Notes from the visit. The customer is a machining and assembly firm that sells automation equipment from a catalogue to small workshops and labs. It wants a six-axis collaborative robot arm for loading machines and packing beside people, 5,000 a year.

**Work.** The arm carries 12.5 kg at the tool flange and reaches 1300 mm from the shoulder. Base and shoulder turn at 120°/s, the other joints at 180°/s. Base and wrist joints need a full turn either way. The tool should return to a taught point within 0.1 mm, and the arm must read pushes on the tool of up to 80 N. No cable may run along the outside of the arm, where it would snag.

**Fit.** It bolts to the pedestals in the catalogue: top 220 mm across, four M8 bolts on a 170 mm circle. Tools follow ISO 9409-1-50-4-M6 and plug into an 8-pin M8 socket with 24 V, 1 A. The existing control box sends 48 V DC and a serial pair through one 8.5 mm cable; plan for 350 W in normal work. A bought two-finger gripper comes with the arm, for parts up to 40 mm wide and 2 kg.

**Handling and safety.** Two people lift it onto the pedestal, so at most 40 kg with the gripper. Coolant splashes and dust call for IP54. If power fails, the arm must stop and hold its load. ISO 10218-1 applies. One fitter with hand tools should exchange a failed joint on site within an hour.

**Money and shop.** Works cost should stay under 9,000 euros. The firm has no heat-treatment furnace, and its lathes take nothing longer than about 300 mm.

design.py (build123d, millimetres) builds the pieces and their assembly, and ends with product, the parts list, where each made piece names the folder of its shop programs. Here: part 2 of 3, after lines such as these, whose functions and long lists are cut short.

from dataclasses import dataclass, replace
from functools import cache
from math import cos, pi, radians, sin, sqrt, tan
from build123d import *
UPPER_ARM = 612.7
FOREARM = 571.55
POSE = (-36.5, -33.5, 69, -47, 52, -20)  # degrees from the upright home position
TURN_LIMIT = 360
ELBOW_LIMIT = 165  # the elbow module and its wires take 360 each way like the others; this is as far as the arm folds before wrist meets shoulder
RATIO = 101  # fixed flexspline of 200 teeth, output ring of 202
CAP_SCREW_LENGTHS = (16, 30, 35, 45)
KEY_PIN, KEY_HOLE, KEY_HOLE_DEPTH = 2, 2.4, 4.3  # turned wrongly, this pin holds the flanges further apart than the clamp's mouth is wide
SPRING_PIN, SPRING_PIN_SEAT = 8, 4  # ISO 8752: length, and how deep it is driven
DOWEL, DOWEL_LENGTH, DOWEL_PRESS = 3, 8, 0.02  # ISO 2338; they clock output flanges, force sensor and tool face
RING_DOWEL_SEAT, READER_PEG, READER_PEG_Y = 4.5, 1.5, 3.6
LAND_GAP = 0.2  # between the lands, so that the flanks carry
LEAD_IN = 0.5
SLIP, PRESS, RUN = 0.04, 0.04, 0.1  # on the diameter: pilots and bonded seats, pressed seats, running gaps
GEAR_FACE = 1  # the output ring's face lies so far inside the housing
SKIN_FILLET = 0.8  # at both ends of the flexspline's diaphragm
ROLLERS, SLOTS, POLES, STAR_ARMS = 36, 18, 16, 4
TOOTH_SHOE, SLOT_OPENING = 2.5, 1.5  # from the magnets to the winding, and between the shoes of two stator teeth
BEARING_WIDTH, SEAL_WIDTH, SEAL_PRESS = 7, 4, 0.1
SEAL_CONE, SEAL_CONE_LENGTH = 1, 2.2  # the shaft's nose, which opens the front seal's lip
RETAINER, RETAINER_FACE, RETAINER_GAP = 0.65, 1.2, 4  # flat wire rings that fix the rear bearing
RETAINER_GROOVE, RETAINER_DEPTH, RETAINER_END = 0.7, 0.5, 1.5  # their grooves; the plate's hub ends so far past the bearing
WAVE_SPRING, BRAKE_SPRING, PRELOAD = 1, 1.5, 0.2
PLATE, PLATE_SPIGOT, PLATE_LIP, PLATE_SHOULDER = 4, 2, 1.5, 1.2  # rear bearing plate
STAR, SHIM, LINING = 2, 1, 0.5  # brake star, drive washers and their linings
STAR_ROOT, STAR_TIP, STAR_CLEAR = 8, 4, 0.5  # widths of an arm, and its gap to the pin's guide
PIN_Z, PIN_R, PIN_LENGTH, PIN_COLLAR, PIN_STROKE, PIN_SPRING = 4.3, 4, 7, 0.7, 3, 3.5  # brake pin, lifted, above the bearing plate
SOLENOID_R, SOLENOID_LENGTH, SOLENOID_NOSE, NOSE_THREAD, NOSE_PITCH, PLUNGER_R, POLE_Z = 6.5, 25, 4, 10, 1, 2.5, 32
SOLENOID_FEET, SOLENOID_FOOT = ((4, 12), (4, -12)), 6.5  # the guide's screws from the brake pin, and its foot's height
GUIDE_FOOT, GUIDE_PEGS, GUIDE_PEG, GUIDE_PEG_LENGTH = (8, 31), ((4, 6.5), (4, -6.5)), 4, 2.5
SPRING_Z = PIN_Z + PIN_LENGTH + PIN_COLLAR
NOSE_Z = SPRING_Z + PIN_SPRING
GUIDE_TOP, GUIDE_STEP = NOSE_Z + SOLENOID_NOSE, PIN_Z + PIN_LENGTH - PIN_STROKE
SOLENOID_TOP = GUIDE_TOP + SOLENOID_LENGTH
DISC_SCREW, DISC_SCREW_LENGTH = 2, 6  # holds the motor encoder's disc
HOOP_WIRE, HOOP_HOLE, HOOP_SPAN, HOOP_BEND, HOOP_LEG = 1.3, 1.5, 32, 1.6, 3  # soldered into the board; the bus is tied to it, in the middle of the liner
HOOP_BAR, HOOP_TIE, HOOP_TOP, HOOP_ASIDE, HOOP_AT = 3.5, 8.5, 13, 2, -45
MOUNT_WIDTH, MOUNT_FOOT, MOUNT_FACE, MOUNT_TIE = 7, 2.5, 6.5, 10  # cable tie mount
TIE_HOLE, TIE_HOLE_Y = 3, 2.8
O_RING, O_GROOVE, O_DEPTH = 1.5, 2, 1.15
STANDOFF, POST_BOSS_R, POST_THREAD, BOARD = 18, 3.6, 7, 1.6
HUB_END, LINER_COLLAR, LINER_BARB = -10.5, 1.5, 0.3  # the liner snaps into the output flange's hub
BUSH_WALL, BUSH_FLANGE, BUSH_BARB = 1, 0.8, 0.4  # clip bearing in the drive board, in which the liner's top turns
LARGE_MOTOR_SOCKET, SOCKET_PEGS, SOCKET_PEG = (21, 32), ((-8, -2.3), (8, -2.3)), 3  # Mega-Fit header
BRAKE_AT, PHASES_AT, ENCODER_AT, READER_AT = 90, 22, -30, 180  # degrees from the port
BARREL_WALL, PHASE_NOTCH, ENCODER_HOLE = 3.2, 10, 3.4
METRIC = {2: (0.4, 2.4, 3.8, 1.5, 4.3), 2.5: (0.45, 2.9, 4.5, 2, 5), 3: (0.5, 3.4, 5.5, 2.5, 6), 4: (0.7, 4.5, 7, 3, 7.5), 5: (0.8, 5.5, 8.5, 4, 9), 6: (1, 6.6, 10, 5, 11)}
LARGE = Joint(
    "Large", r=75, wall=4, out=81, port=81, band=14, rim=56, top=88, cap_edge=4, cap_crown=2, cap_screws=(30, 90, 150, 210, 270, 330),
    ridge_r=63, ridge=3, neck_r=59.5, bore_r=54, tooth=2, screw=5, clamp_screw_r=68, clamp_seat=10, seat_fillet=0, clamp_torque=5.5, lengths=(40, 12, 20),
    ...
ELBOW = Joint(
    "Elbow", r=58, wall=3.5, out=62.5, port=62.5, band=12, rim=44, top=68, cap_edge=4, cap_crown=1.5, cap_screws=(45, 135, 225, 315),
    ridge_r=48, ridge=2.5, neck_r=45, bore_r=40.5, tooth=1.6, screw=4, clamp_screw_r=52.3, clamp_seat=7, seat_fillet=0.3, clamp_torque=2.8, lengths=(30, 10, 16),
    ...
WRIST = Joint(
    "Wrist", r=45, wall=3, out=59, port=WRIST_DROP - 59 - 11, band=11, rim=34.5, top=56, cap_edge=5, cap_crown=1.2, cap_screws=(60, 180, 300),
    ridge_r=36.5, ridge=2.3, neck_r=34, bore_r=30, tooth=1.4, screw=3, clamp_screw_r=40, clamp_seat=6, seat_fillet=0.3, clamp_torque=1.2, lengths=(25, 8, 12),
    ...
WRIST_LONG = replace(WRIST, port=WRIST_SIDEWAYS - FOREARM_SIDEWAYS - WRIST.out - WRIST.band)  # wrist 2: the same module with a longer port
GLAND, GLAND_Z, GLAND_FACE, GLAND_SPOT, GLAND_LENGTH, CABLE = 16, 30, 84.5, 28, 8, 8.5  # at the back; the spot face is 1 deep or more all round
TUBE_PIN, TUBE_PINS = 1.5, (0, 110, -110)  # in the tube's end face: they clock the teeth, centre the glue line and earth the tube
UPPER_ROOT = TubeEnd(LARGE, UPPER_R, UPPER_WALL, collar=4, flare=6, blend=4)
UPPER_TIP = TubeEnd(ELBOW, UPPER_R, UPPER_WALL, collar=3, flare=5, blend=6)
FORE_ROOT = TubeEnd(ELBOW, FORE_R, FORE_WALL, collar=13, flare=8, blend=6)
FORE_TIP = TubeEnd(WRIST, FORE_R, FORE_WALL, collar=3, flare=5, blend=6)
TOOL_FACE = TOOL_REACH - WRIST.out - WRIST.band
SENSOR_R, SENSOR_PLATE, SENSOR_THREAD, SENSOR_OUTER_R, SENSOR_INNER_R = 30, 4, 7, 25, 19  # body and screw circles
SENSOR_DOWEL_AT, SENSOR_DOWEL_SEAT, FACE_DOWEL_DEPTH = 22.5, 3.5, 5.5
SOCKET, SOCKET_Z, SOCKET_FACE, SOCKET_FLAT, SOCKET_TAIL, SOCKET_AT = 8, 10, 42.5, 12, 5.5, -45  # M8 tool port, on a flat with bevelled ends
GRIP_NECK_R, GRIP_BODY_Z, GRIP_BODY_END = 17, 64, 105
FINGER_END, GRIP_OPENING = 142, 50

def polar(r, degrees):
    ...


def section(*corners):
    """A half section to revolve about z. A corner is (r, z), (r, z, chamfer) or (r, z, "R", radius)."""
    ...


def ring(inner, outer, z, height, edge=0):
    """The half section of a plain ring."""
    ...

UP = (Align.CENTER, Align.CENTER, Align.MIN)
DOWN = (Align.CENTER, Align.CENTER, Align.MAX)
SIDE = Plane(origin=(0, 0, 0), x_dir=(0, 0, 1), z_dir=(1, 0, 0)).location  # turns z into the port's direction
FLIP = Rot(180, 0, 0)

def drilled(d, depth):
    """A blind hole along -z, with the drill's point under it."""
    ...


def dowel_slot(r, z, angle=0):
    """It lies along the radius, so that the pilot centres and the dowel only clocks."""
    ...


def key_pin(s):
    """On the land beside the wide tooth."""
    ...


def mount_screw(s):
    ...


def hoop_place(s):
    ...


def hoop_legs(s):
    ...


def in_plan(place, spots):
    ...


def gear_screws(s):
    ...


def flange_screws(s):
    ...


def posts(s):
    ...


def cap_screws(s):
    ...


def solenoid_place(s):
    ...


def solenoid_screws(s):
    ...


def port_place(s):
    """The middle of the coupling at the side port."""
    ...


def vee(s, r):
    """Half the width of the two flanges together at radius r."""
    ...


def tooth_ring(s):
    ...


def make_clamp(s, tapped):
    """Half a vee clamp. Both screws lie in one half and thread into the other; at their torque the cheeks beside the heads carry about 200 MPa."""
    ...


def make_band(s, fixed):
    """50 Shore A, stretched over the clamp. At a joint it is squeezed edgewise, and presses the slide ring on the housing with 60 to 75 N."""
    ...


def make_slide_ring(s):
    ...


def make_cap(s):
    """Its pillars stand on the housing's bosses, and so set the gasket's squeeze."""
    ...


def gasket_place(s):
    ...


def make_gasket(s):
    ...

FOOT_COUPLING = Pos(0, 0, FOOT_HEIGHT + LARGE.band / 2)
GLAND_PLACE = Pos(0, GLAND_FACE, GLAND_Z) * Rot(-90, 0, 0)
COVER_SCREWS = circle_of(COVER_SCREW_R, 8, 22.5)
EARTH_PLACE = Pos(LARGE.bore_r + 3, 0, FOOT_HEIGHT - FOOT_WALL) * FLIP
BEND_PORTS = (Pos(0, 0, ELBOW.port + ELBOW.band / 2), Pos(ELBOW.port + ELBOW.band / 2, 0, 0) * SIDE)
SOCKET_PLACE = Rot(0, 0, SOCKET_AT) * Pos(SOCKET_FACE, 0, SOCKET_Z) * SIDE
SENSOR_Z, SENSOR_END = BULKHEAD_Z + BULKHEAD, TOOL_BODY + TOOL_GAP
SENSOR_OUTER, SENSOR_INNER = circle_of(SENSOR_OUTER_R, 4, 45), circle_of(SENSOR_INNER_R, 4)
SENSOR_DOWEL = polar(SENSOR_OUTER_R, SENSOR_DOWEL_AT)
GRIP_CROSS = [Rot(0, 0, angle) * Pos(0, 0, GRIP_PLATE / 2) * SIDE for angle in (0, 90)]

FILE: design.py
# ================================================================ inside a joint, made
def flange_hub(s):
    """The output flange's bores from the gear's side: the shaft's floating bearing (H7) with the preload spring under it, lip seal, liner."""
    return [
        (s.bearing_r, s.gear_wall, LEAD_IN), (s.bearing_r, s.spring_seat), (s.front_seal_r, s.spring_seat, 0.3), (s.front_seal_r, s.front_seal), (s.journal_r + 1, s.front_seal),
        (s.journal_r + 1, s.front_seal - 1), (s.liner_r, s.front_seal - 1), (s.liner_r, HUB_END, LEAD_IN),
    ]


def flange_rim(s):
    """From the teeth's land over the vee to the pilot."""
    middle, pilot = -s.band / 2, s.pilot_r - SLIP / 2
    return [(s.ridge_r, middle + LAND_GAP / 2), (s.ridge_r, middle + s.ridge), (s.neck_r, middle + vee(s, s.neck_r)), (s.neck_r, GEAR_FACE), (pilot, GEAR_FACE), (pilot, s.gear_wall, LEAD_IN)]


def make_output_flange(s):
    land = (LAND_GAP - s.band) / 2
    with BuildPart() as flange:
        revolve(section(*flange_hub(s), (s.hub_r, HUB_END, LEAD_IN), (s.hub_r, land - s.tooth), (s.channel_r, land - s.tooth), (s.channel_r, s.head_seat), (s.bore_r, s.head_seat), (s.bore_r, land), *flange_rim(s)))
        with Locations((0, 0, -s.band / 2)):
            add(tooth_ring(s))
        with Locations(*flange_screws(s)):
            Hole(METRIC[s.screw][1] / 2)
        extrude(dowel_slot(s.flange_screw_r, s.head_seat), GEAR_FACE - s.head_seat, mode=Mode.SUBTRACT)
        with Locations(Pos(*key_pin(s), land) * FLIP):
            add(drilled(KEY_PIN, SPRING_PIN_SEAT), mode=Mode.SUBTRACT)
    return flange.part


def shaft_outside(s):
    """From the front: nose, journal, wave generator's seat, seal land, rotor seat, journal, brake seat."""
    journal = s.journal_r + 0.005  # k6
    front = s.front_seal - 0.3
    steps = [(journal, s.front_bearing + BEARING_WIDTH), (s.wave_seat_r + PRESS / 2, s.wave_z + s.wave), (s.land_r, s.stack_z), (s.rotor_seat_r - SLIP / 2, s.rear_bearing), (journal, s.brake_z), (s.brake_seat_r - SLIP / 2, s.shaft_end)]
    corners = [(journal - SEAL_CONE, front), (journal, front + SEAL_CONE_LENGTH)]
    for (r, z), (next_r, _) in zip(steps, steps[1:]):
        corners += [(r, z), (next_r, z, 0.3)] if next_r > r else [(r, z, 0.3 if r - next_r > 1 else 0.1), (next_r, z)]
    return [*corners, (*steps[-1], LEAD_IN)]


def make_shaft(s):
    with BuildPart() as shaft:
        revolve(section((s.shaft_bore_r, s.front_seal - 0.3, LEAD_IN), *shaft_outside(s), (s.shaft_bore_r, s.shaft_end)))
        revolve(ring(s.groove_r, s.journal_r, s.circlip_z - 0.1, s.circlip + 0.1), mode=Mode.SUBTRACT)  # DIN 471 groove
        revolve(ring(s.journal_r - RETAINER_DEPTH, s.land_r, s.lip_z, RETAINER_GROOVE), mode=Mode.SUBTRACT)
        with Locations((0, 0, s.brake_z)), PolarLocations(s.flat + 2, 2):
            Box(4, 2 * s.brake_seat_r, s.shaft_end - s.brake_z, align=UP, mode=Mode.SUBTRACT)
    return shaft.part


def plate_section(s):
    rim, spigot, hub = s.post_r + 3.3, s.stator_r - SLIP / 2, s.bearing_r + 2.5
    lip, end = s.bearing_r - PLATE_SHOULDER, s.rear_bearing - RETAINER_END
    return [
        (lip, s.plate_top, LEAD_IN), (lip, s.lip_z), (s.bearing_r, s.lip_z), (s.bearing_r, end, 0.3), (hub, end), (hub, s.plate_z - PLATE_SPIGOT),
        (spigot, s.plate_z - PLATE_SPIGOT, LEAD_IN), (spigot, s.plate_z), (rim, s.plate_z), (rim, s.plate_top),
    ]


def make_bearing_plate(s):
    """The rear bearing locates the shaft and takes the wave generator's thrust both ways: each of its rings lies between a shoulder and a retaining ring."""
    with BuildPart() as plate:
        revolve(section(*plate_section(s)))
        revolve(ring(s.journal_r, s.bearing_r + RETAINER_DEPTH, s.rear_bearing - RETAINER_GROOVE, RETAINER_GROOVE), mode=Mode.SUBTRACT)
        with BuildSketch(Plane.XY.offset(s.plate_top)):
            with Locations(*posts(s)):
                Circle(METRIC[3][1] / 2)
            with Locations(*solenoid_screws(s)):
                Circle(2.5 / 2)
            with Locations(mount_screw(s)):
                Circle(3 / 2)
        extrude(amount=-PLATE - PLATE_SPIGOT, mode=Mode.SUBTRACT)
        with Locations(solenoid_place(s)), Locations(*GUIDE_PEGS):
            Cylinder(GUIDE_PEG / 2, GUIDE_PEG_LENGTH + 0.3, align=DOWN, mode=Mode.SUBTRACT)
    return plate.part


def star_outline(s):
    """Corners of the brake star, each with its radius."""
    root, tip = s.shim_r + 0.5, s.pin_r - STAR_CLEAR
    hub = [(*polar(root, 90 * k / 6), 0) for k in (2, 3, 4)]
    arm = [(root, -STAR_ROOT / 2, 1.5), (tip, -STAR_TIP / 2, 1), (tip, STAR_TIP / 2, 1), (root, STAR_ROOT / 2, 1.5), *hub]
    return [(*tuple(Vector(x, y).rotate(Axis.Z, 360 * k / STAR_ARMS))[:2], r) for k in range(STAR_ARMS) for x, y, r in arm]


def make_brake_star(s):
    """It slips between two linings when the pin catches an arm; only its own 0.2 J or less strike the pin."""
    with BuildPart() as star:
        with BuildSketch() as outline:
            Polygon(*[c[:2] for c in star_outline(s)], align=None)
            for radius in (1, 1.5):
                fillet([outline.vertices().sort_by_distance((x, y))[0] for x, y, r in star_outline(s) if r == radius], radius)
            Circle(s.brake_seat_r + RUN, mode=Mode.SUBTRACT)
        extrude(amount=STAR)
    return star.part


def make_drive_washer(s):
    """The shaft's two flats turn it."""
    with BuildPart() as washer:
        with BuildSketch() as hole:
            Circle(s.brake_seat_r + RUN / 2)
            Rectangle(2 * s.flat + RUN, 2 * s.shim_r, mode=Mode.INTERSECT)
        Cylinder(s.shim_r, SHIM, align=UP)
        extrude(hole.sketch, SHIM, mode=Mode.SUBTRACT)
    return washer.part


def guide_foot():
    with BuildSketch() as foot:
        RectangleRounded(*GUIDE_FOOT, 3.5, align=(Align.MIN, Align.CENTER))
    return foot.sketch


def make_brake_guide():
    """The star passes under its tower. Its foot backs the dropped pin right behind the blow, and two pegs lead that into the bearing plate."""
    with BuildPart() as guide:
        extrude(guide_foot(), SOLENOID_FOOT)
        with Locations((0, 0, PIN_Z)):
            Cylinder(SOLENOID_R, GUIDE_TOP - PIN_Z, align=UP)
        with Locations(*GUIDE_PEGS):
            Cylinder((GUIDE_PEG - RUN) / 2, GUIDE_PEG_LENGTH, align=DOWN)
        with Locations((0, 0, GUIDE_TOP)):
            CounterBoreHole(PIN_R, (NOSE_THREAD - NOSE_PITCH) / 2, GUIDE_TOP - GUIDE_STEP)
            Cylinder(NOSE_THREAD / 2, SOLENOID_NOSE + 2 * NOSE_PITCH, align=DOWN, mode=Mode.SUBTRACT)
        with Locations(*SOLENOID_FEET):
            Hole(METRIC[2.5][1] / 2)
    return guide.part


def hoop_corners():
    """Half the wire's middle line, from a leg's tip to where the hairpin's bend begins."""
    return [(HOOP_SPAN / 2, -HOOP_LEG), (HOOP_SPAN / 2, HOOP_BAR), (HOOP_BEND, HOOP_BAR), (HOOP_BEND, HOOP_TOP - HOOP_BEND)]


def make_tie_hoop():
    (leg, tip), *_, (x, z) = hoop_corners()
    with BuildPart() as hoop:
        with BuildLine(Plane.XZ) as path:
            for side in (1, -1):
                FilletPolyline(*[(side * across, up) for across, up in hoop_corners()], radius=HOOP_BEND)
            ThreePointArc((x, z), (0, HOOP_TOP), (-x, z))
        with BuildSketch(Plane.XY.offset(tip)):
            with Locations((leg, 0)):
                Circle(HOOP_WIRE / 2)
        sweep(path=path.wire())
    return hoop.part


def liner_outside(s):
    """From the top down to the collar. Above the barb it is thinner than its pressed seat, so that it turns freely in the bush when warm."""
    r, running, barb, collar = s.liner_r + PRESS / 2, s.liner_r - RUN, s.front_seal - 1 + RUN, s.liner_r + LINER_COLLAR
    return [(running, s.board_z + BOARD + BUSH_FLANGE + 0.5, 0.3), (running, barb + 3), (r + LINER_BARB, barb + 0.5), (r + LINER_BARB, barb), (r, barb), (r, HUB_END), (collar, HUB_END), (collar, HUB_END - LINER_COLLAR)]


def make_liner(s):
    """Keeps the wires off the fast shaft and the hub's edge; it turns with the output, and is held at both ends."""
    outside, bore = liner_outside(s), s.liner_r - s.liner_wall
    with BuildPart() as liner:
        revolve(section(*outside, (bore, outside[-1][1], 0.4), (bore, outside[0][1], 0.4)))
    return liner.part


def make_board(r, holes, screws):
    with BuildPart() as board:
        with BuildSketch():
            Circle(r)
            for spot, radius in [*holes, *((screw, 1.6) for screw in screws)]:
                with Locations(spot):
                    Circle(radius, mode=Mode.SUBTRACT)
        extrude(amount=BOARD)
    return board.part


def board_holes(s):
    """Round the liner and the solenoid."""
    return [((0, 0), s.liner_r + BUSH_WALL), (polar(s.pin_r, BRAKE_AT), SOLENOID_R + 1)]


def make_drive_board(s):
    pegs = in_plan(Pos(*LARGE_MOTOR_SOCKET), SOCKET_PEGS) * (s is LARGE)
    return make_board(s.board_r, [*board_holes(s), *((leg, HOOP_HOLE / 2) for leg in hoop_legs(s)), *((peg, SOCKET_PEG / 2) for peg in pegs)], posts(s))


# ================================================================ inside a joint, bought
def turned(sketch):
    with BuildPart() as part:
        revolve(sketch)
    return part.part


def raceway(s):
    depth = s.roller / sqrt(2) + RUN / 2
    return section((s.race_r - depth, s.race_z), (s.race_r, s.race_z - depth), (s.race_r + depth, s.race_z), (s.race_r, s.race_z + depth))


def gear_holes(s):
    with BuildSketch() as holes:
        with Locations(*gear_screws(s)):
            Circle(METRIC[s.screw][1] / 2)
        with Locations(polar(s.gear_screw_r, ENCODER_AT)):
            Circle(ENCODER_HOLE / 2)
    return holes.sketch


def flange_thread(s):
    return s.lengths[1] - (GEAR_FACE - s.head_seat) + 1


def make_output_ring(s):
    """Internal teeth, inner raceway, the encoder ring's seat and the output face in one piece."""
    seat, shoulder = s.encoder_seat_r - SLIP / 2, s.gear_front - 0.5
    with BuildPart() as output:
        revolve(section(
            (s.pilot_r, GEAR_FACE, LEAD_IN), (seat, GEAR_FACE, LEAD_IN), (seat, shoulder), (s.race_r, shoulder, 0.3),
            (s.race_r, s.hat_z - 1), (s.pitch_r, s.hat_z - 1, LEAD_IN), (s.pitch_r, s.gear_wall), (s.pilot_r, s.gear_wall),
        ))
        revolve(raceway(s), mode=Mode.SUBTRACT)
        revolve(ring(s.flange_ring_r - O_GROOVE / 2, s.flange_ring_r + O_GROOVE / 2, GEAR_FACE, O_DEPTH), mode=Mode.SUBTRACT)
        with Locations(*[(x, y, GEAR_FACE) for x, y in flange_screws(s)]):
            Cylinder(s.screw / 2, flange_thread(s), align=UP, mode=Mode.SUBTRACT)
        with Locations((s.flange_screw_r, 0, GEAR_FACE)):
            Cylinder((DOWEL - DOWEL_PRESS) / 2, RING_DOWEL_SEAT, align=UP, mode=Mode.SUBTRACT)
    return output.part


def reader_pegs(s):
    return [(s.gear_screw_r, y, s.gear_front) for y in (READER_PEG_Y, -READER_PEG_Y)]


def make_outer_ring(s):
    """A lip seal in its front keeps the grease off the output encoder, and an O-ring shuts its face to the flexspline's brim."""
    bore, rim, floor = s.race_r + RUN / 2, s.gear_r - SLIP / 2, s.gear_front + SEAL_WIDTH
    with BuildPart() as outer:
        revolve(section((s.main_seal_r, s.gear_front, 0.3), (rim, s.gear_front), (rim, s.hat_z), (bore, s.hat_z), (bore, floor), (s.main_seal_r, floor)))
        revolve(raceway(s), mode=Mode.SUBTRACT)
        revolve(ring(s.o_ring_r - O_GROOVE / 2, s.o_ring_r + O_GROOVE / 2, s.hat_z - O_DEPTH, O_DEPTH), mode=Mode.SUBTRACT)
        extrude(gear_holes(s), s.gear_back, mode=Mode.SUBTRACT)
        with Locations(Rot(0, 0, ENCODER_AT)), Locations(*reader_pegs(s)):
            Cylinder(READER_PEG / 2, 2 * READER_PEG, align=UP, mode=Mode.SUBTRACT)
    return outer.part


def make_crossed_rollers(s):
    with BuildPart() as rollers:
        revolve(ring(s.race_r - 0.4, s.race_r + 0.4, s.race_z - 1, 2))
        with Locations(*[Rot(0, 0, 360 * k / ROLLERS) * Pos(s.race_r, 0, s.race_z) * Rot(0, 45 if k % 2 else -45, 0) for k in range(ROLLERS)]):
            Cylinder(s.roller / 2 - SLIP / 2, s.roller - 0.5)
    return rollers.part


def make_flexspline(s):
    """A thin hat: its brim is screwed to the housing, its mouth carries the teeth."""
    inner, mouth, brim, outer = s.pitch_r - 1, s.wave_z - 0.5, s.race_r, s.gear_r - SLIP / 2
    wall, diaphragm = inner + s.skin, s.gear_back - 1 - s.skin
    with BuildPart() as hat:
        revolve(section(
            (inner, mouth), (s.pitch_r - RUN, mouth), (s.pitch_r - RUN, mouth + s.wave + 2), (wall, mouth + s.wave + 3), (wall, diaphragm, "R", SKIN_FILLET), (brim, diaphragm, "R", SKIN_FILLET), (brim, s.hat_z),
            (outer, s.hat_z), (outer, s.gear_back, 0.8), (brim, s.gear_back), (brim, s.gear_back - 1, "R", SKIN_FILLET), (inner, s.gear_back - 1, "R", SKIN_FILLET + s.skin),
        ))
        revolve(ring(s.o_ring_r - O_GROOVE / 2, s.o_ring_r + O_GROOVE / 2, s.gear_back - O_DEPTH, O_DEPTH), mode=Mode.SUBTRACT)
        extrude(gear_holes(s), s.gear_back, mode=Mode.SUBTRACT)
    return hat.part


def make_wave_generator(s):
    outer, low, high = s.pitch_r - 1 - RUN, s.wave_z, s.wave_z + s.wave
    with BuildPart() as generator:
        revolve(section((s.wave_seat_r, low, LEAD_IN), (outer, low), (outer, high), (s.wave_seat_r, high, LEAD_IN)))
        for z in (low, high - 1.5):
            revolve(ring(outer - 0.7 * s.wave, outer - 1.2, z, 1.5), mode=Mode.SUBTRACT)
    return generator.part


def stator_slots(s):
    inner, outer = s.gap_r + TOOTH_SHOE, s.stator_r - 3.5
    with BuildSketch(Plane.XY.offset(s.stack_z)) as slots:
        with PolarLocations(0, SLOTS):
            Polygon(polar(inner, -4.5), polar(outer, -6), polar(outer, 6), polar(inner, 4.5), align=None)
    return slots.sketch


def make_stator(s):
    with BuildPart() as stack:
        revolve(ring(s.gap_r + 0.5, s.stator_r - SLIP / 2, s.stack_z, s.stack, LEAD_IN))
        extrude(stator_slots(s), s.stack, mode=Mode.SUBTRACT)
        with Locations((0, 0, s.stack_z)), PolarLocations(s.gap_r + TOOTH_SHOE, SLOTS):
            Box(2 * TOOTH_SHOE, SLOT_OPENING, s.stack, align=UP, mode=Mode.SUBTRACT)
    return stack.part


def make_winding(s):
    with BuildPart() as winding:
        extrude(stator_slots(s), s.stack)
        for z in (s.stack_z - s.overhang, s.stack_z + s.stack):
            revolve(ring(s.gap_r + 2, s.stator_r - 2.5, z, s.overhang, 0.8))
    return winding.part


def make_rotor(s):
    with BuildPart() as rotor:
        revolve(section((s.rotor_seat_r, s.stack_z, LEAD_IN), (s.gap_r, s.stack_z), (s.gap_r, s.stack_z + s.stack), (s.rotor_seat_r, s.stack_z + s.stack)))
        with Locations((0, 0, s.stack_z)), PolarLocations(s.gap_r, POLES):
            Box(5, 1.2, s.stack, align=UP, mode=Mode.SUBTRACT)  # between the magnets
    return rotor.part


def ball_row(r):
    """Where the two rings of a ball bearing part, with the balls' track between."""
    return [(r, 0), (r, 2), (r - 0.6, 2.6), (r - 0.6, BEARING_WIDTH - 2.6), (r, BEARING_WIDTH - 2), (r, BEARING_WIDTH)]


def make_bearing_inner(s):
    return turned(section((s.journal_r, 0, 0.4), *ball_row(s.journal_r + 1.9), (s.journal_r, BEARING_WIDTH, 0.4)))


def make_bearing_outer(s):
    return turned(section(*ball_row(s.journal_r + 1.9 + SLIP), (s.bearing_r, BEARING_WIDTH, 0.4), (s.bearing_r, 0, 0.4)))


def make_lip_seal(shaft_r, seat_r):
    return turned(section((shaft_r + 0.8, 0), (seat_r + SEAL_PRESS, 0, 0.4), (seat_r + SEAL_PRESS, SEAL_WIDTH, 0.4), (seat_r - 1, SEAL_WIDTH), (seat_r - 1, 1.2), (shaft_r + 1.6, 1.2), (shaft_r + 0.9, 3.2), (shaft_r, 3.2), (shaft_r, 2.6)))


def make_o_ring(r, cord=O_RING):
    with BuildPart() as seal:
        Torus(r, cord / 2)
    return seal.part


def make_washer(inner, outer, thickness):
    return turned(ring(inner, outer, 0, thickness))


def make_circlip(s):
    with BuildPart() as clip:
        revolve(ring(s.groove_r, round(1.17 * s.brake_seat_r, 1), 0, s.circlip))
        with Locations((s.brake_seat_r, 0)):
            Box(8, 2.5, s.circlip, align=UP, mode=Mode.SUBTRACT)
    return clip.part


def make_retaining_ring(inner):
    with BuildPart() as retainer:
        revolve(ring(inner, inner + RETAINER_FACE + RETAINER_DEPTH, 0, RETAINER))
        with Locations((inner, 0)):
            Box(8, RETAINER_GAP, RETAINER, align=UP, mode=Mode.SUBTRACT)
    return retainer.part


def make_liner_bush(s):
    """A slit clip bearing: it is pinched to go into the board, and the liner then keeps it spread."""
    bore, seat = s.liner_r + RUN, s.liner_r + BUSH_WALL
    with BuildPart() as bush:
        revolve(section(
            (bore, -BUSH_FLANGE, LEAD_IN), (seat - RUN, -BUSH_FLANGE), (seat + BUSH_BARB, 0), (seat, 0),
            (seat, BOARD), (seat + BUSH_WALL, BOARD), (seat + BUSH_WALL, BOARD + BUSH_FLANGE), (bore, BOARD + BUSH_FLANGE),
        ))
        with Locations((seat, 0)):
            Box(6 * BUSH_WALL, 7 * BUSH_BARB, 4 * BOARD, mode=Mode.SUBTRACT)
    return bush.part


def make_solenoid():
    """A 12 V coil. 48 V for 50 ms pull 4 N across the open gap, against the spring's 0.8 N; closed on its pole, 6 V hold 4 N against 1.3 N."""
    nose = NOSE_THREAD / 2
    return turned(section((0, POLE_Z), (PLUNGER_R + RUN, POLE_Z), (PLUNGER_R + RUN, NOSE_Z), (nose, NOSE_Z, LEAD_IN), (nose, GUIDE_TOP), (SOLENOID_R, GUIDE_TOP), (SOLENOID_R, SOLENOID_TOP, LEAD_IN), (0, SOLENOID_TOP)))


def make_brake_pin():
    """The plunger with its hardened head, pulled in as when the arm runs. The head has less play in the guide than the plunger in the coil; dropped, its collar lies on the guide's step."""
    head, collar, under = PIN_R - SLIP, (NOSE_THREAD - NOSE_PITCH) / 2 - RUN, PIN_Z + PIN_LENGTH
    return turned(section((0, PIN_Z), (head, PIN_Z, 0.2), (head, under), (collar, under), (collar, SPRING_Z), (PLUNGER_R, SPRING_Z), (PLUNGER_R, POLE_Z, 0.3), (0, POLE_Z)))


def make_motor_encoder_disc(s):
    """It sits on the shaft's end, with a set screw on one flat, and comes off for work on the brake."""
    top = s.shaft_end + 1
    with BuildPart() as disc:
        revolve(section((s.brake_seat_r, s.disc_z, 0.3), (s.disc_r, s.disc_z), (s.disc_r, top), (s.shaft_bore_r, top), (s.shaft_bore_r, s.shaft_end), (s.brake_seat_r, s.shaft_end)))
        with Locations(Pos(0, 0, s.disc_screw_z) * SIDE):
            Cylinder(DISC_SCREW / 2, s.disc_r + 1, align=UP, mode=Mode.SUBTRACT)
    return disc.part


def make_tie_mount():
    """Screwed down at the origin; the tie runs through a tunnel in its upright."""
    with BuildPart() as mount:
        with BuildSketch(Plane.XZ):
            Polygon((-3, 0), (MOUNT_FACE, 0), (MOUNT_FACE, MOUNT_TIE + 3), (3, MOUNT_TIE + 3), (3, MOUNT_FOOT), (-3, MOUNT_FOOT), align=None)
            with Locations((MOUNT_FACE - 1.8, MOUNT_TIE)):
                Rectangle(1.3, TIE_HOLE, mode=Mode.SUBTRACT)
        extrude(amount=MOUNT_WIDTH / 2, both=True)
        Hole(METRIC[3][1] / 2)
    return mount.part


def make_motor_reader():
    with BuildPart() as reader:
        Box(6, 6, 3, align=DOWN)
    return reader.part

def make_output_reader(s):
    """Potted, and bonded to the outer ring all round its lead: it shuts the lead's hole."""
    with BuildPart() as reader:
        with Locations((s.gear_screw_r, 0, s.gear_front)):
            Box(30, 10, s.gear_front - GEAR_FACE - 0.8, align=DOWN)
        revolve(ring(s.race_r + 2, s.gear_r - 0.5, 0, s.gear_front), mode=Mode.INTERSECT)
        with Locations(*reader_pegs(s)):
            Cylinder((READER_PEG - SLIP) / 2, READER_PEG, align=UP)
    return reader.part


def make_force_sensor():
    """Two plates on four measuring beams. The payload's weight is tared off; beyond the beams' travel, stops between the plates carry the load."""
    with BuildPart() as sensor:
        for z in (SENSOR_Z, SENSOR_END - SENSOR_PLATE):
            revolve(ring(0, SENSOR_R - SLIP / 2, z, SENSOR_PLATE, LEAD_IN))
        with Locations((0, 0, SENSOR_Z + SENSOR_PLATE)), PolarLocations(SENSOR_INNER_R - 3, 4, 45):
            Box(10, 6, SENSOR_END - SENSOR_Z - 2 * SENSOR_PLATE, align=UP)
        with Locations(*[(x, y, SENSOR_Z) for x, y in SENSOR_OUTER]):
            Cylinder(2, SENSOR_PLATE, align=UP, mode=Mode.SUBTRACT)
        with Locations(*[(x, y, SENSOR_Z) for x, y in SENSOR_INNER]):
            Cylinder(METRIC[4][4] / 2, SENSOR_PLATE, align=UP, mode=Mode.SUBTRACT)
            Cylinder(METRIC[4][1] / 2, SENSOR_END, align=UP, mode=Mode.SUBTRACT)
        with Locations(Pos(*SENSOR_DOWEL, SENSOR_Z), Pos(*SENSOR_DOWEL, SENSOR_END) * FLIP):
            Cylinder(DOWEL / 2, SENSOR_DOWEL_SEAT, align=UP, mode=Mode.SUBTRACT)  # H7; the dowels are set with retaining compound, which spares the beams a press
    return sensor.part


def make_tool_socket():
    with BuildPart() as socket:
        revolve(section((0, -SOCKET_TAIL), (SOCKET / 2, -SOCKET_TAIL, LEAD_IN), (SOCKET / 2, 8), (3, 8), (3, 3), (0, 3)))
        with BuildSketch():
            RegularPolygon(5, 6, major_radius=False)
        extrude(amount=2)
    return socket.part


PLUG_HEIGHT, PLUG_TAIL = 15, 18


def make_tool_plug():
    """Angled M8 plug; its cable leaves along x."""
    with BuildPart() as plug:
        revolve(section((SOCKET / 2, 2.5), (5.2, 2.5), (5.2, PLUG_HEIGHT + 5, "R", 1), (0, PLUG_HEIGHT + 5), (0, 8), (SOCKET / 2, 8)))
        with Locations(Pos(0, 0, PLUG_HEIGHT) * SIDE):
            Cylinder(3.6, PLUG_TAIL, align=UP)
    return plug.part


# ================================================================ standard parts
@cache
def make_screw(d, length):
    """ISO 4762."""
    _, _, head, key, _ = METRIC[d]
    with BuildPart() as screw:
        revolve(section((0, -length), (d / 2, -length, 0.12 * d), (d / 2, 0), (head / 2, 0), (head / 2, d, 0.1 * d), (0, d)))
        with BuildSketch(Plane.XY.offset(d)):
            RegularPolygon(key / 2, 6, major_radius=False)
        extrude(amount=-0.55 * d, mode=Mode.SUBTRACT)
    return screw.part


def make_set_screw(d, length):
    """ISO 4026."""
    with BuildPart() as screw:
        revolve(ring(0, d / 2, -length, length, 0.1 * d))
        with BuildSketch():
            RegularPolygon(d / 4, 6, major_radius=False)
        extrude(amount=-0.55 * d, mode=Mode.SUBTRACT)
    return screw.part


def make_dowel(d, length):
    """ISO 2338."""
    return turned(ring(0, d / 2, 0, length, 0.1 * d))


def make_spring_pin(d):
    """ISO 8752, as it sits in its hole, from the hole's floor."""
    with BuildPart() as pin:
        revolve(ring(0.3 * d, (d + PRESS) / 2, 0, SPRING_PIN, 0.15))
        with Locations((d / 2, 0)):
            Box(d, 0.1 * d, SPRING_PIN, align=UP, mode=Mode.SUBTRACT)
    return pin.part


def make_standoff(length, stud, depth):
    with BuildPart() as standoff:
        with BuildSketch():
            RegularPolygon(2.5, 6, major_radius=False)
        extrude(amount=length)
        Cylinder(1.5, stud, align=DOWN)
        with Locations((0, 0, length)):
            Cylinder(1.5, depth, align=DOWN, mode=Mode.SUBTRACT)
    return standoff.part


def make_gland():
    with BuildPart() as gland:
        revolve(section((0, -GLAND_LENGTH), (GLAND / 2, -GLAND_LENGTH, LEAD_IN), (GLAND / 2, 5.5), (10, 5.5), (10, 20, "R", 3), (0, 20)))
        with BuildSketch():
            RegularPolygon(9.5, 6, major_radius=False)
        extrude(amount=3.5)
        Hole(CABLE / 2)
    return gland.part


# ================================================================ where everything stands
SIZES = (LARGE, LARGE, ELBOW, WRIST, WRIST, WRIST)


def frames(q):
    """The frames of the six housings and of their outputs, of the bend and of the tool flange."""
    o1 = FOOT_COUPLING * Pos(0, 0, LARGE.band / 2)
    m1 = o1 * Rot(0, 0, q[0])
    o2 = m1 * port_place(LARGE) * Pos(0, 0, LARGE.band / 2)
    m2 = o2 * Rot(0, 0, q[1])
    m3 = m2 * Pos(UPPER_ARM, 0, LARGE.out - ELBOW.out) * Rot(0, 0, 180)
    o3 = m3 * Rot(0, 0, 180 + q[2])
    bend = o3 * Pos(0, 0, -ELBOW.band - ELBOW.port)
    m4 = bend * Pos(FOREARM, 0, WRIST.out) * Rot(0, 180, 0)
    o4 = m4 * Rot(0, 0, q[3])
    m5 = o4 * Pos(0, 0, -WRIST.band / 2) * port_place(WRIST_LONG).inverse()
    o5 = m5 * Rot(0, 0, q[4])
    m6 = o5 * Pos(0, 0, -WRIST.band / 2) * port_place(WRIST).inverse()
    o6 = m6 * Rot(0, 0, q[5])
    return (m1, m2, m3, m4, m5, m6), (o1, o2, o3, o4, o5, o6), bend, o6 * Pos(0, 0, -WRIST.band) * FLIP


HOUSINGS, OUTPUTS, BEND, TOOL = frames(POSE)
GRIPPER = TOOL * Pos(0, 0, TOOL_FACE)
TUBE_COUPLINGS = (HOUSINGS[1] * port_place(LARGE), HOUSINGS[2] * port_place(ELBOW), BEND * BEND_PORTS[1], HOUSINGS[3] * port_place(WRIST))
TUBE_ENDS = (UPPER_ROOT, UPPER_TIP, FORE_ROOT, FORE_TIP)
TUBE_MOUNTS = [frame * e.mount for e, frame in zip(TUBE_ENDS, TUBE_COUPLINGS)]
COUPLINGS = [(s, o * Pos(0, 0, -s.band / 2)) for s, o in zip(SIZES, OUTPUTS)] + [(e.joint, c) for e, c in zip(TUBE_ENDS, TUBE_COUPLINGS)]


def cap_screw_length(s, x):
    return min(length for length in CAP_SCREW_LENGTHS if length >= s.cap_seat(x) - s.boss_top(x) + 4.5)


def at(*heights):
    return [Pos(0, 0, z) for z in heights or (0,)]


def on_circle(spots, z, turn=Location()):
    return [Pos(x, y, z) * turn for x, y in spots]


@cache
def module(s):
    """The pieces of one joint but its housing: name: (piece, what it moves with, its places in the joint's frame)."""
    bearings = at(s.front_bearing, s.rear_bearing)
    return {
        "cap": (make_cap(s), "housing", at()),
        "gasket": (make_gasket(s), "housing", [gasket_place(s)]),
        "slide ring": (make_slide_ring(s), "output", at()),
        "outer ring": (make_outer_ring(s), "housing", at()),
        "crossed rollers": (make_crossed_rollers(s), "housing", at()),
        "flexspline": (make_flexspline(s), "housing", at()),
        "gear screw": (make_screw(s.screw, s.lengths[0]), "housing", on_circle(gear_screws(s), s.gear_front, FLIP)),
        "gear O-ring": (make_o_ring(s.o_ring_r), "housing", at(s.hat_z - O_DEPTH / 2, s.gear_back - O_DEPTH / 2)),
        "main seal": (make_lip_seal(s.race_r, s.main_seal_r), "housing", at(s.gear_front)),
        "motor seal": (make_lip_seal(s.land_r, s.rear_seal_r), "housing", [Pos(0, 0, s.gear_back + SEAL_WIDTH) * FLIP]),
        "stator": (make_stator(s), "housing", at()),
        "winding": (make_winding(s), "housing", at()),
        "bearing plate": (make_bearing_plate(s), "housing", at()),
        "rear bearing": (make_bearing_outer(s), "housing", bearings[1:]),
        "bore retaining ring": (make_retaining_ring(s.bearing_r - RETAINER_FACE), "housing", at(s.rear_bearing - RETAINER)),
        "drive board": (make_drive_board(s), "housing", at(s.board_z)),
        "liner bush": (make_liner_bush(s), "housing", at(s.board_z)),
        "output encoder reader": (make_output_reader(s), "housing", [Rot(0, 0, ENCODER_AT)]),
        "output ring": (make_output_ring(s), "output", at()),
        "output encoder ring": (make_washer(s.encoder_seat_r, s.race_r + 1.5, s.gear_front - GEAR_FACE - 1), "output", at(GEAR_FACE + 0.5)),
        "output flange": (make_output_flange(s), "output", at()),
        "flange screw": (make_screw(s.screw, s.lengths[1]), "output", on_circle(flange_screws(s), s.head_seat, FLIP)),
        "flange O-ring": (make_o_ring(s.flange_ring_r), "output", at(GEAR_FACE + O_DEPTH / 2)),
        "front bearing": (make_bearing_outer(s), "output", bearings[:1]),
        "preload spring": (make_washer(s.front_seal_r + 0.3, s.bearing_r - 0.2, WAVE_SPRING + PRELOAD), "output", at(s.spring_seat - PRELOAD)),
        "front seal": (make_lip_seal(s.journal_r, s.front_seal_r), "output", at(s.front_seal)),
        "liner": (make_liner(s), "output", at()),
        "shaft": (make_shaft(s), "rotor", at()),
        "wave generator": (make_wave_generator(s), "rotor", at()),
        "rotor": (make_rotor(s), "rotor", at()),
        "bearing inner ring": (make_bearing_inner(s), "rotor", bearings),
        "shaft retaining ring": (make_retaining_ring(s.journal_r - RETAINER_DEPTH), "rotor", at(s.lip_z)),
        "drive washer": (make_drive_washer(s), "rotor", at(s.brake_z, s.star_z + STAR + LINING, s.circlip_z - SHIM)),
        "friction washer": (make_washer(s.brake_seat_r + 0.2, s.shim_r, LINING), "rotor", at(s.star_z - LINING, s.star_z + STAR)),
        "brake star": (make_brake_star(s), "star", [Pos(0, 0, s.star_z) * Rot(0, 0, 180 / STAR_ARMS)]),
        "brake spring": (make_washer(s.brake_seat_r + 0.2, s.shim_r - 0.3, BRAKE_SPRING), "rotor", at(s.circlip_z - SHIM - BRAKE_SPRING)),
        "circlip": (make_circlip(s), "rotor", at(s.circlip_z)),
        "motor encoder disc": (make_motor_encoder_disc(s), "rotor", at()),
    }


MOVES_WITH = {"Brake pin": "pin", "Disc screw": "rotor", "Flange dowel": "output"}


def common(s):
    """The places of the pieces that are the same in all sizes; all but those above are fixed to the housing."""
    return {
        "Flange dowel": [Pos(s.flange_screw_r, 0, GEAR_FACE + RING_DOWEL_SEAT - DOWEL_LENGTH)],
        "Disc screw": [Pos(s.flat + DISC_SCREW_LENGTH, 0, s.disc_screw_z) * SIDE],
        "Tie hoop": [hoop_place(s)],
        "Tie mount": [Pos(*mount_screw(s), s.plate_top)],
        "Tie mount screw": [Pos(*mount_screw(s), s.plate_top + MOUNT_FOOT)],
        "Brake guide": [solenoid_place(s)],
        "Brake solenoid": [solenoid_place(s)],
        "Brake pin": [solenoid_place(s)],
        "Brake pin spring": [solenoid_place(s) * Pos(0, 0, SPRING_Z)],
        "Solenoid screw": on_circle(solenoid_screws(s), s.plate_top + SOLENOID_FOOT),
        "Standoff": on_circle(posts(s), s.plate_top),
        "Board screw": on_circle(posts(s), s.board_z + BOARD),
        "Motor encoder reader": on_circle([polar(s.reader_r, READER_AT)], s.board_z),
        **{f"Cap screw {length}": [Pos(x, y, s.cap_seat(x)) for x, y in cap_screws(s) if cap_screw_length(s, x) == length] for length in CAP_SCREW_LENGTHS},
    }


@cache
def coupling(s, fixed):
    """The pieces of one coupling, with their places; the fixed ones are at the tubes' ends."""
    return {
        "clamp half": (make_clamp(s, False), at()),
        "tapped clamp half": (make_clamp(s, True), [Rot(0, 0, 180)]),
        "clamp screw": (make_screw(s.screw, s.lengths[2]), [Pos(x, s.clamp_seat, 0) * Rot(-90, 0, 0) for x in (s.clamp_screw_r, -s.clamp_screw_r)]),
        ("fixed band" if fixed else "seam band"): (make_band(s, fixed), at()),
    }


def in_joints(s, name):
    piece, side, places = module(s)[name]
    return [frame * place * piece for size, frame in zip(SIZES, OUTPUTS if side == "output" else HOUSINGS) if size == s for place in places]


def in_all_joints(name, piece):
    return [frame * place * piece for s, frame in zip(SIZES, OUTPUTS if MOVES_WITH.get(name) == "output" else HOUSINGS) for place in common(s)[name]]


def in_joints_and_tubes(name, piece, lift=0):
    return in_all_joints(name, piece) + [mount * Pos(0, 0, lift) * piece for mount in TUBE_MOUNTS]


def coupling_at(k):
    return coupling(COUPLINGS[k][0], k >= len(SIZES))


def couplings_with(s, name):
    return [k for k, (size, _) in enumerate(COUPLINGS) if size == s and name in coupling_at(k)]


def in_couplings(s, name):
    piece, places = coupling_at(couplings_with(s, name)[0])[name]
    return [COUPLINGS[k][1] * place * piece for k in couplings_with(s, name) for place in places]


def copies(piece, places, frame=Location()):
    return [frame * place * piece for place in places]


# ================================================================ copies by name, bodies, joins and order of assembly
def names(k, name):
    """The copies of a piece that lie in joint k (0 to 5)."""
    s = SIZES[k]
    if name in common(s):
        before, count = sum(len(common(size)[name]) for size in SIZES[:k]), len(common(s)[name])
        return [f"{name}-{before + n + 1}" for n in range(count)]
    count = len(module(s)[name][2])
    return [f"{s.name} {name}-{SIZES[:k].count(s) * count + n + 1}" for n in range(count)]


def one(k, name):
    return names(k, name)[0]


def coupled(k, name):
    """The copies of a piece that lie in coupling k: 0 to 5 at the joints' outputs, 6 to 9 at the tubes' ends."""
    s = COUPLINGS[k][0]
    count = len(coupling_at(k)[name][1])
    return [f"{s.name} {name}-{couplings_with(s, name).index(k) * count + n + 1}" for n in range(count)]


def series(name, count):
    return [f"{name}-{n + 1}" for n in range(count)]


def point(frame, *xyz):
    return [round(v, 3) for v in (frame * Pos(*xyz)).position]


def way(frame, *xyz):
    return [round(v, 6) for v in (frame * Pos(*xyz)).position - frame.position]


HOUSING_NAMES = ("Large housing-1", "Large housing-2", "Elbow housing-1", "Wrist housing-1", "Long wrist housing-1", "Wrist housing-2")
TUBE_END_NAMES = ("Upper tube root-1", "Upper tube tip-1", "Forearm root-1", "Forearm tip-1")
POCKET_NAMES = ("Foot-1", HOUSING_NAMES[0], "Elbow bend-1", HOUSING_NAMES[4], HOUSING_NAMES[5], "Tool body-1", HOUSING_NAMES[1], HOUSING_NAMES[2], "Elbow bend-1", HOUSING_NAMES[3])
TUBE_NAMES = ("Upper tube-1", "Upper tube-1", "Forearm tube-1", "Forearm tube-1")
KEY_PINS = series("Key pin", len(COUPLINGS))
AXES = ("base", "shoulder", "elbow", "wrist 1", "wrist 2", "wrist 3")
LINKS = ("foot", "shoulder link", "upper arm", "forearm", "wrist 1 link", "wrist 2 link", "tool flange")
SENSE = (-1, -1, 1, 1, 1, 1)  # base and shoulder stand on their outputs and turn their housings


def side_of(k, side):
    own = [copy for name, (_, moves_with, _) in module(SIZES[k]).items() if moves_with == side for copy in names(k, name)]
    own += [copy for name in common(SIZES[k]) if MOVES_WITH.get(name, "housing") == side for copy in names(k, name)]
    return own + [HOUSING_NAMES[k]] * (side == "housing")


def clamp_set(*ks):
    return [copy for k in ks for name in coupling_at(k) for copy in coupled(k, name)] + [KEY_PINS[k] for k in ks]


def pins_of(n):
    """The pins of tube end n."""
    return series("Tube pin", (n + 1) * len(TUBE_PINS))[-len(TUBE_PINS):]


def mount_of(n):
    """The tie mount of tube end n, and its screw."""
    return [f"{name}-{len(SIZES) + n + 1}" for name in ("Tie mount", "Tie mount screw")]


def housing_link(k):
    return LINKS[k + (SENSE[k] < 0)]


def bodies():
    links = {name: [] for name in LINKS}
    for k, axis in enumerate(AXES):
        links[housing_link(k)] += side_of(k, "housing")
        links[LINKS[k + (SENSE[k] > 0)]] += side_of(k, "output") + clamp_set(k)
        links |= {f"{axis} {side}": side_of(k, side) for side in ("rotor", "star", "pin")}
    links["upper arm"] += [*TUBE_END_NAMES[:2], "Upper tube-1", *pins_of(0), *pins_of(1), *mount_of(0), *mount_of(1), *clamp_set(6, 7)]
    links["forearm"] += [*TUBE_END_NAMES[2:], "Forearm tube-1", "Elbow bend-1", *pins_of(2), *pins_of(3), *mount_of(2), *mount_of(3), *clamp_set(8, 9)]
    links["tool flange"] += [
        "Tool body-1", "Tool face-1", "Force sensor-1", "Tool board-1", "Tool socket-1", "Tool plug-1", "Tool seal-1",
        *series("Sensor screw", 4), *series("Sensor dowel", 2), *series("Tool face screw", 4), *series("Tool standoff", 4), *series("Tool board screw", 4),
        "Gripper mount-1", "Gripper-1", "Gripper dowel-1", *series("Gripper cross screw", 2), *series("Gripper screw", 4),
    ]
    return {**links, "right finger": ["Gripper finger-1"], "left finger": ["Gripper finger-2"]}


def joins():
    listed = []
    for k, housing in enumerate(HOUSING_NAMES):
        shaft, flange = one(k, "shaft"), one(k, "output flange")
        listed += [[one(k, "stator"), housing, "glue"], [one(k, "motor seal"), housing, "press"], [one(k, "main seal"), one(k, "outer ring"), "press"], [one(k, "liner bush"), one(k, "drive board"), "snap"]]
        listed += [[one(k, name), flange, how] for name, how in (("front seal", "press"), ("liner", "snap"))]
        listed += [[copy, shaft, "press"] for copy in (one(k, "wave generator"), *names(k, "bearing inner ring"))]
        listed += [[one(k, "rotor"), shaft, "glue"], [one(k, "gasket"), one(k, "cap"), "glue"], [one(k, "Flange dowel"), one(k, "output ring"), "press"], [one(k, "Tie hoop"), one(k, "drive board"), "solder"]]
        listed += [[lining, washer, "glue"] for lining, washer in zip(names(k, "friction washer"), names(k, "drive washer"))]
        listed += [[one(k, "output encoder ring"), one(k, "output ring"), "glue"], [one(k, "output encoder reader"), one(k, "outer ring"), "glue"], [one(k, "Motor encoder reader"), one(k, "drive board"), "solder"]]
    for k, pockets in enumerate(POCKET_NAMES):
        teeth = one(k, "output flange") if k < 6 else TUBE_END_NAMES[k - 6]
        listed += [[*coupled(k, "clamp half"), flange, "clamp"] for flange in (teeth, pockets)] + [[KEY_PINS[k], teeth, "press"]]
    for n, (end, tube) in enumerate(zip(TUBE_END_NAMES, TUBE_NAMES)):
        listed += [[end, tube, "glue"], *([pin, piece, "press"] for pin in pins_of(n) for piece in (end, tube))]
    return listed + [[dowel, "Force sensor-1", "glue"] for dowel in series("Sensor dowel", 2)]


def put(what, frame=None, direction=(0, 0, 1), travel=40):
    step = {"put": [what] if isinstance(what, str) else what}
    return step if frame is None else {**step, "from": way(frame, *direction), "travel": travel}


def joint_order(k):
    """A joint module is built and run in on the bench."""
    s, frame, axis = SIZES[k], HOUSINGS[k], AXES[k]
    length = round(s.out + s.top)

    def listed(pieces):
        return [copy for name in pieces for copy in ([f"@{axis} {name[1:]}"] if name[0] == "@" else names(k, name))]

    def first(*pieces):
        return put(listed(pieces))

    def front(*pieces):
        return put(listed(pieces), frame, (0, 0, -1), length)

    def rear(*pieces):
        return put(listed(pieces), frame, (0, 0, 1), length)

    return [
        # the flexspline comes down the shaft mouth first, so that the oval cam enters its toothed end and never passes the diaphragm
        {"group": f"{axis} shaft", "steps": [first("shaft"), front("wave generator"), put([one(k, "front bearing"), names(k, "bearing inner ring")[0]], frame, (0, 0, -1)), rear("flexspline")]},
        # the shaft is turned slowly while the teeth slide into the output ring; an even torque shows that the mesh is centred
        {"group": f"{axis} gear", "steps": [
            first("outer ring", "crossed rollers", "output ring"), front("main seal"), front("Flange dowel"), front("output encoder ring"), front("output encoder reader"),
            put(names(k, "gear O-ring")[0], frame), rear("@shaft"), put(names(k, "gear O-ring")[1], frame, travel=length),
        ]},
        {"group": f"{axis} plate", "steps": [first("bearing plate"), put([one(k, "rear bearing"), names(k, "bearing inner ring")[1]], frame, (0, 0, -1)), front("bore retaining ring")]},
        {"group": f"{axis} flange", "steps": [first("output flange"), put(KEY_PINS[k], frame, (0, 0, -1)), rear("front seal"), rear("preload spring"), front("liner")]},
        *({"group": f"{axis} lined washer {n + 1}", "steps": [put(names(k, "drive washer")[n]), put(names(k, "friction washer")[n], frame, (0, 0, z))]} for n, z in enumerate((1, -1))),
        {"group": f"{axis} solenoid", "steps": [first("Brake guide"), rear("Brake pin"), rear("Brake pin spring"), rear("Brake solenoid")]},
        {"group": f"{axis} board", "steps": [first("drive board"), front("Motor encoder reader"), rear("liner bush"), rear("Tie hoop")]},
        {"group": f"{axis} joint", "steps": [
            # a fitting sleeve on the rotor seat leads the motor seal's lip onto its land, and is drawn off at the cap end
            put(HOUSING_NAMES[k]), rear("stator", "winding"), front("motor seal"), front("@gear"), front("gear screw"),
            # the shaft's bare front end stands on the press's anvil while the rotor goes on, and then the plate, pressed by its bearing's inner ring
            rear("rotor"), rear("@plate"), rear("shaft retaining ring"), rear("Standoff"),
            front("flange O-ring"), front("@flange"), front("flange screw"), front("slide ring"),
            rear("@lined washer 1"), rear("brake star"), rear("@lined washer 2"), rear("brake spring"), put(names(k, "drive washer")[2], frame, travel=length), rear("circlip"),
            rear("motor encoder disc"), put(names(k, "Disc screw"), frame, (1, 0, 0), round(s.port)), rear("@solenoid"), rear("Solenoid screw"), rear("Tie mount"), rear("Tie mount screw"),
            rear("@board"), rear("Board screw"),
        ]},
    ]


def clamp_order(k, newcomer, from_teeth):
    """The next member meets coupling k, the two halves close on its greased flanks, the screws are drawn in turn to clamp_torque, and the band is stretched over them."""
    frame = COUPLINGS[k][1]
    return [
        put(newcomer, frame, (0, 0, 1 if from_teeth else -1)),
        put(coupled(k, "tapped clamp half"), frame, (0, -1, 0), 90), put(coupled(k, "clamp half"), frame, (0, 1, 0), 90), put(coupled(k, "clamp screw"), frame, (0, 1, 0), 60),
        {"put": coupled(k, "seam band" if k < 6 else "fixed band"), "in_place": "opened"},
    ]


def order():
    down, floor = (0, 0, -1), Location()
    steps = [put("Foot-1"), put("Cable gland-1", GLAND_PLACE), put("Earth screw-1", EARTH_PLACE, travel=90)]
    steps += [step for k in range(6) for step in joint_order(k)]
    for n, (end, frame) in enumerate(zip(TUBE_END_NAMES, TUBE_COUPLINGS)):
        steps.append({"group": f"tube end {n + 1}", "steps": [put(end), put(KEY_PINS[6 + n], frame, down), put(pins_of(n), frame, travel=60), *(put(copy, frame, down) for copy in mount_of(n))]})
    for name, k in (("upper arm tube", 0), ("forearm tube", 2)):
        steps.append({"group": name, "steps": [put(TUBE_NAMES[k]), *(put(f"@tube end {n + 1}", TUBE_COUPLINGS[n], down, 60) for n in (k, k + 1))]})
    steps += [
        {"group": "sensor", "steps": [put("Force sensor-1"), put("Sensor dowel-1", TOOL, down), put("Sensor dowel-2", TOOL)]},
        {"group": "sensing face", "steps": [put("Tool face-1"), put("@sensor", TOOL, down), put(series("Tool face screw", 4), TOOL, down)]},
        {"group": "tool", "steps": [
            put("Tool body-1"), put("Tool seal-1", TOOL), put("@sensing face", TOOL), put(series("Sensor screw", 4), TOOL, down), put("Tool socket-1", TOOL * SOCKET_PLACE),
            put(series("Tool standoff", 4), TOOL, down), put("Tool board-1", TOOL, down), put(series("Tool board screw", 4), TOOL, down),
        ]},
    ]
    for k, newcomer, from_teeth in (
        (0, "@base joint", True), (1, "@shoulder joint", True), (6, "@upper arm tube", True), (7, "@elbow joint", False), (2, "Elbow bend-1", False),
        (8, "@forearm tube", True), (9, "@wrist 1 joint", False), (3, "@wrist 2 joint", False), (4, "@wrist 3 joint", False), (5, "@tool", False),
    ):
        steps += clamp_order(k, newcomer, from_teeth)
    for k, frame in enumerate(HOUSINGS):
        steps.append({"group": f"{AXES[k]} cap", "steps": [put(one(k, "cap")), put(one(k, "gasket"), frame, down, 70)]})
        steps += [put(f"@{AXES[k]} cap", frame, travel=70), put([copy for length in CAP_SCREW_LENGTHS for copy in names(k, f"Cap screw {length}")], frame, travel=60)]
    return steps + [
        put("Cover O-ring-1", floor, down), put("Foot cover-1", floor, down), put(series("Cover screw", len(COVER_SCREWS)), floor, down),
        put("Gripper dowel-1", GRIPPER), put("Gripper mount-1", GRIPPER), put(series("Gripper screw", 4), GRIPPER),
        {"group": "gripper", "steps": [put(["Gripper-1", "Gripper finger-1"]), put("Gripper finger-2", GRIPPER, (-1, 0, 0), 60)]}, put("@gripper", GRIPPER),
        *(put(screw, GRIPPER * place) for screw, place in zip(series("Gripper cross screw", 2), GRIP_CROSS)), put("Tool plug-1", TOOL * SOCKET_PLACE),
    ]


def joints():
    listed = []
    for k, (axis, frame, s) in enumerate(zip(AXES, HOUSINGS, SIZES)):
        limit, hinge = ELBOW_LIMIT if axis == "elbow" else TURN_LIMIT, {"type": "hinge", "at": point(frame, 0, 0, s.race_z), "axis": way(frame, 0, 0, 1)}
        listed.append({"name": axis, "on": LINKS[k], "moves": LINKS[k + 1], **hinge, "range": [-limit - POSE[k], limit - POSE[k]]})
        listed.append({"name": f"{axis} rotor", "on": housing_link(k), "moves": f"{axis} rotor", **hinge})
        listed.append({"name": f"{axis} brake clutch", "on": f"{axis} rotor", "moves": f"{axis} star", **hinge, "at": point(frame, 0, 0, s.star_z), "holds_by": [names(k, "friction washer")[1], one(k, "brake star")]})
        listed.append({
            "name": f"{axis} brake pin", "type": "slide", "on": housing_link(k), "moves": f"{axis} pin", "at": point(frame * solenoid_place(s), 0, 0, PIN_Z), "axis": way(frame, 0, 0, -1),
            "range": [0, PIN_STROKE], "holds_by": [one(k, "Brake solenoid"), one(k, "Brake pin")],  # the plunger is held on its pole only while the coil has current
        })
    for name, x in (("right finger", 1), ("left finger", -1)):
        listed.append({"name": name, "type": "slide", "on": "tool flange", "moves": name, "at": point(GRIPPER, x * GRIP_OPENING / 2, 0, GRIP_BODY_END), "axis": way(GRIPPER, -x, 0, 0), "range": [0, GRIP_OPENING / 2]})
    return listed


# ================================================================ what each piece is
STEEL = 7.85e-3  # grams a cubic millimetre
PAINT, ANODISED = "#c4c4c6 paint", "#cfcfd1 aluminium"


def made(name, material, finish):
    return {name: {"folder": name.lower().replace(" ", "_"), "material": material, "finish": finish}}


def thread(d, start, end, male=False, pitch=None):
    return {"male": male, "d": d, "pitch": pitch or METRIC[d][0], "from": list(start), "to": list(end)}


def socket_screw(d, length):
    """Class 12.9; set with thread-locking compound, except in the plastic caps."""
    return {"bought": f"ISO4762 M{d}x{length}"}


def standoff(length, stud, depth, grams):
    return {"bought": f"hexagon spacer M3 x {length}, male-female", "material": "steel", "finish": "zinc steel", "grams": grams, "threads": [thread(3, (0, 0, 0), (0, 0, -stud), True), thread(3, (0, 0, length), (0, 0, length - depth))]}


def joint_pieces(s):
    def bought(name, text, material="steel", finish="steel", density=STEEL, **more):
        return {f"{s.name} {name}": {"bought": text, "material": material, "finish": finish, "grams": round(module(s)[name][0].volume * density, 1), **more}}

    gear = f"strain wave reducer size {s.gear_size}, {RATIO}:1, hat type with crossed roller bearing, to the arm maker's drawing: {2 * s.gear_r:g} outside, screws on {2 * s.gear_screw_r:g}"
    motor = f"frameless servo motor {2 * s.stator_r} x {s.stack}, 48 V, {SLOTS} slots in insulated 0.35 sheets, {POLES} poles of N42SH, {s.peak / RATIO / 0.75:.2g} N m peak"
    shaft, seat = round(2 * s.journal_r), round(2 * s.brake_seat_r)
    # all sizes are ordered with two shields and greased for life (2Z): the rear one runs in the dry room, beside the brake's linings
    bearing = f"BEARING {6800 + shaft // 5}" if shaft <= 25 else f"deep groove ball bearing {6800 + shaft // 5}-2Z, {shaft} x {2 * s.bearing_r:g} x {BEARING_WIDTH}"
    rubber = dict(material="rubber NBR", finish="black rubber", density=1.3e-3)
    listed = {}
    for name, material, finish in (
        ("cap", "PC-ABS", "#858587 plastic"), ("gasket", "foam", "black rubber"), ("slide ring", "acetal (POM)", "light grey plastic"), *((f"{kind} band", "rubber NBR", "#4a4a4c rubber") for kind in ("seam", "fixed")),
        ("clamp half", "aluminium 7075-T6", "aluminium"), ("tapped clamp half", "aluminium 7075-T6", "aluminium"), ("output flange", "aluminium 7075-T6", "aluminium"), ("shaft", "alloy steel 42CrMo4", "steel"),
        ("bearing plate", "aluminium 6061-T6", "aluminium"), ("brake star", "steel C45", "blackened steel"), ("drive washer", "stainless steel 304", "steel"),
        ("liner", "acetal (POM)", "white plastic"), ("drive board", "FR4", "green"),
    ):
        listed |= made(f"{s.name} {name}", material, finish)
    for name in ("outer ring", "crossed rollers", "flexspline", "wave generator"):
        listed |= bought(name, gear)
    listed |= bought("output ring", gear, threads=[thread(s.screw, (x, y, GEAR_FACE), (x, y, GEAR_FACE + flange_thread(s))) for x, y in flange_screws(s)])
    listed |= bought("stator", motor, "electrical steel M270-35A", "blackened steel") | bought("winding", motor, "copper", "copper", 6e-3) | bought("rotor", motor)
    for name in ("front bearing", "rear bearing", "bearing inner ring"):
        listed |= bought(name, bearing)
    for name, r in (("gear O-ring", s.o_ring_r), ("flange O-ring", s.flange_ring_r)):
        listed |= bought(name, f"ORING {2 * r - O_RING:g}x{O_RING}", **rubber)
    for name, inner, outer in (("front seal", s.journal_r, s.front_seal_r), ("motor seal", s.land_r, s.rear_seal_r), ("main seal", s.race_r, s.main_seal_r)):
        listed |= bought(name, f"radial shaft seal {2 * inner:g} x {2 * outer:g} x {SEAL_WIDTH}, NBR", **rubber)
    listed |= bought("preload spring", f"wave spring washer for a {2 * s.bearing_r:g} bore, strip 0.3, {4 + (s is LARGE)} waves, free height 2, 30 N at {WAVE_SPRING}", "spring steel", flexible=True)
    for name, size in (("bore", 2 * s.bearing_r), ("shaft", shaft)):
        listed |= bought(f"{name} retaining ring", f"flat wire retaining ring, one turn, without lugs, for a {size:g} {name}, {RETAINER} thick", "spring steel", flexible=True)
    listed |= bought("liner bush", f"slit clip bearing with two flanges, {2 * s.liner_r:g} x {2 * (s.liner_r + BUSH_WALL):g}, for {BOARD} sheet", "PA6", "black plastic", 1.14e-3, flexible=True)
    listed |= bought("brake spring", f"nested wave spring for a {seat} shaft, strip 0.3, free length 2.8, {s.brake_force} N at {BRAKE_SPRING}", "spring steel")
    listed |= bought("friction washer", f"dry clutch lining {2 * s.shim_r:g} x {seat + 0.4} x {LINING}, resin bonded, friction 0.35 to 0.45 on steel", "phenolic laminate", "brown plastic", 1.9e-3)
    listed |= bought("circlip", f"circlip DIN 471 {seat} x {s.circlip}", "spring steel", "blackened steel", flexible=True)
    listed |= bought("motor encoder disc", f"magnetic encoder disc on a hub, bore {seat}", "aluminium", "black plastic", 3e-3, threads=[thread(DISC_SCREW, (s.disc_r, 0, s.disc_screw_z), (s.brake_seat_r, 0, s.disc_screw_z))])
    listed |= bought("output encoder ring", f"absolute magnetic encoder ring, bore {2 * s.encoder_seat_r:g}", finish="brown plastic")
    listed |= bought("output encoder reader", f"absolute encoder read head for a {2 * s.encoder_seat_r:g} ring, 20 bit, 3.3 V, with lead", "FR4", "black plastic", 2e-3)
    for name, length in zip(("gear screw", "flange screw", "clamp screw"), s.lengths):
        listed[f"{s.name} {name}"] = socket_screw(s.screw, length)
    return listed
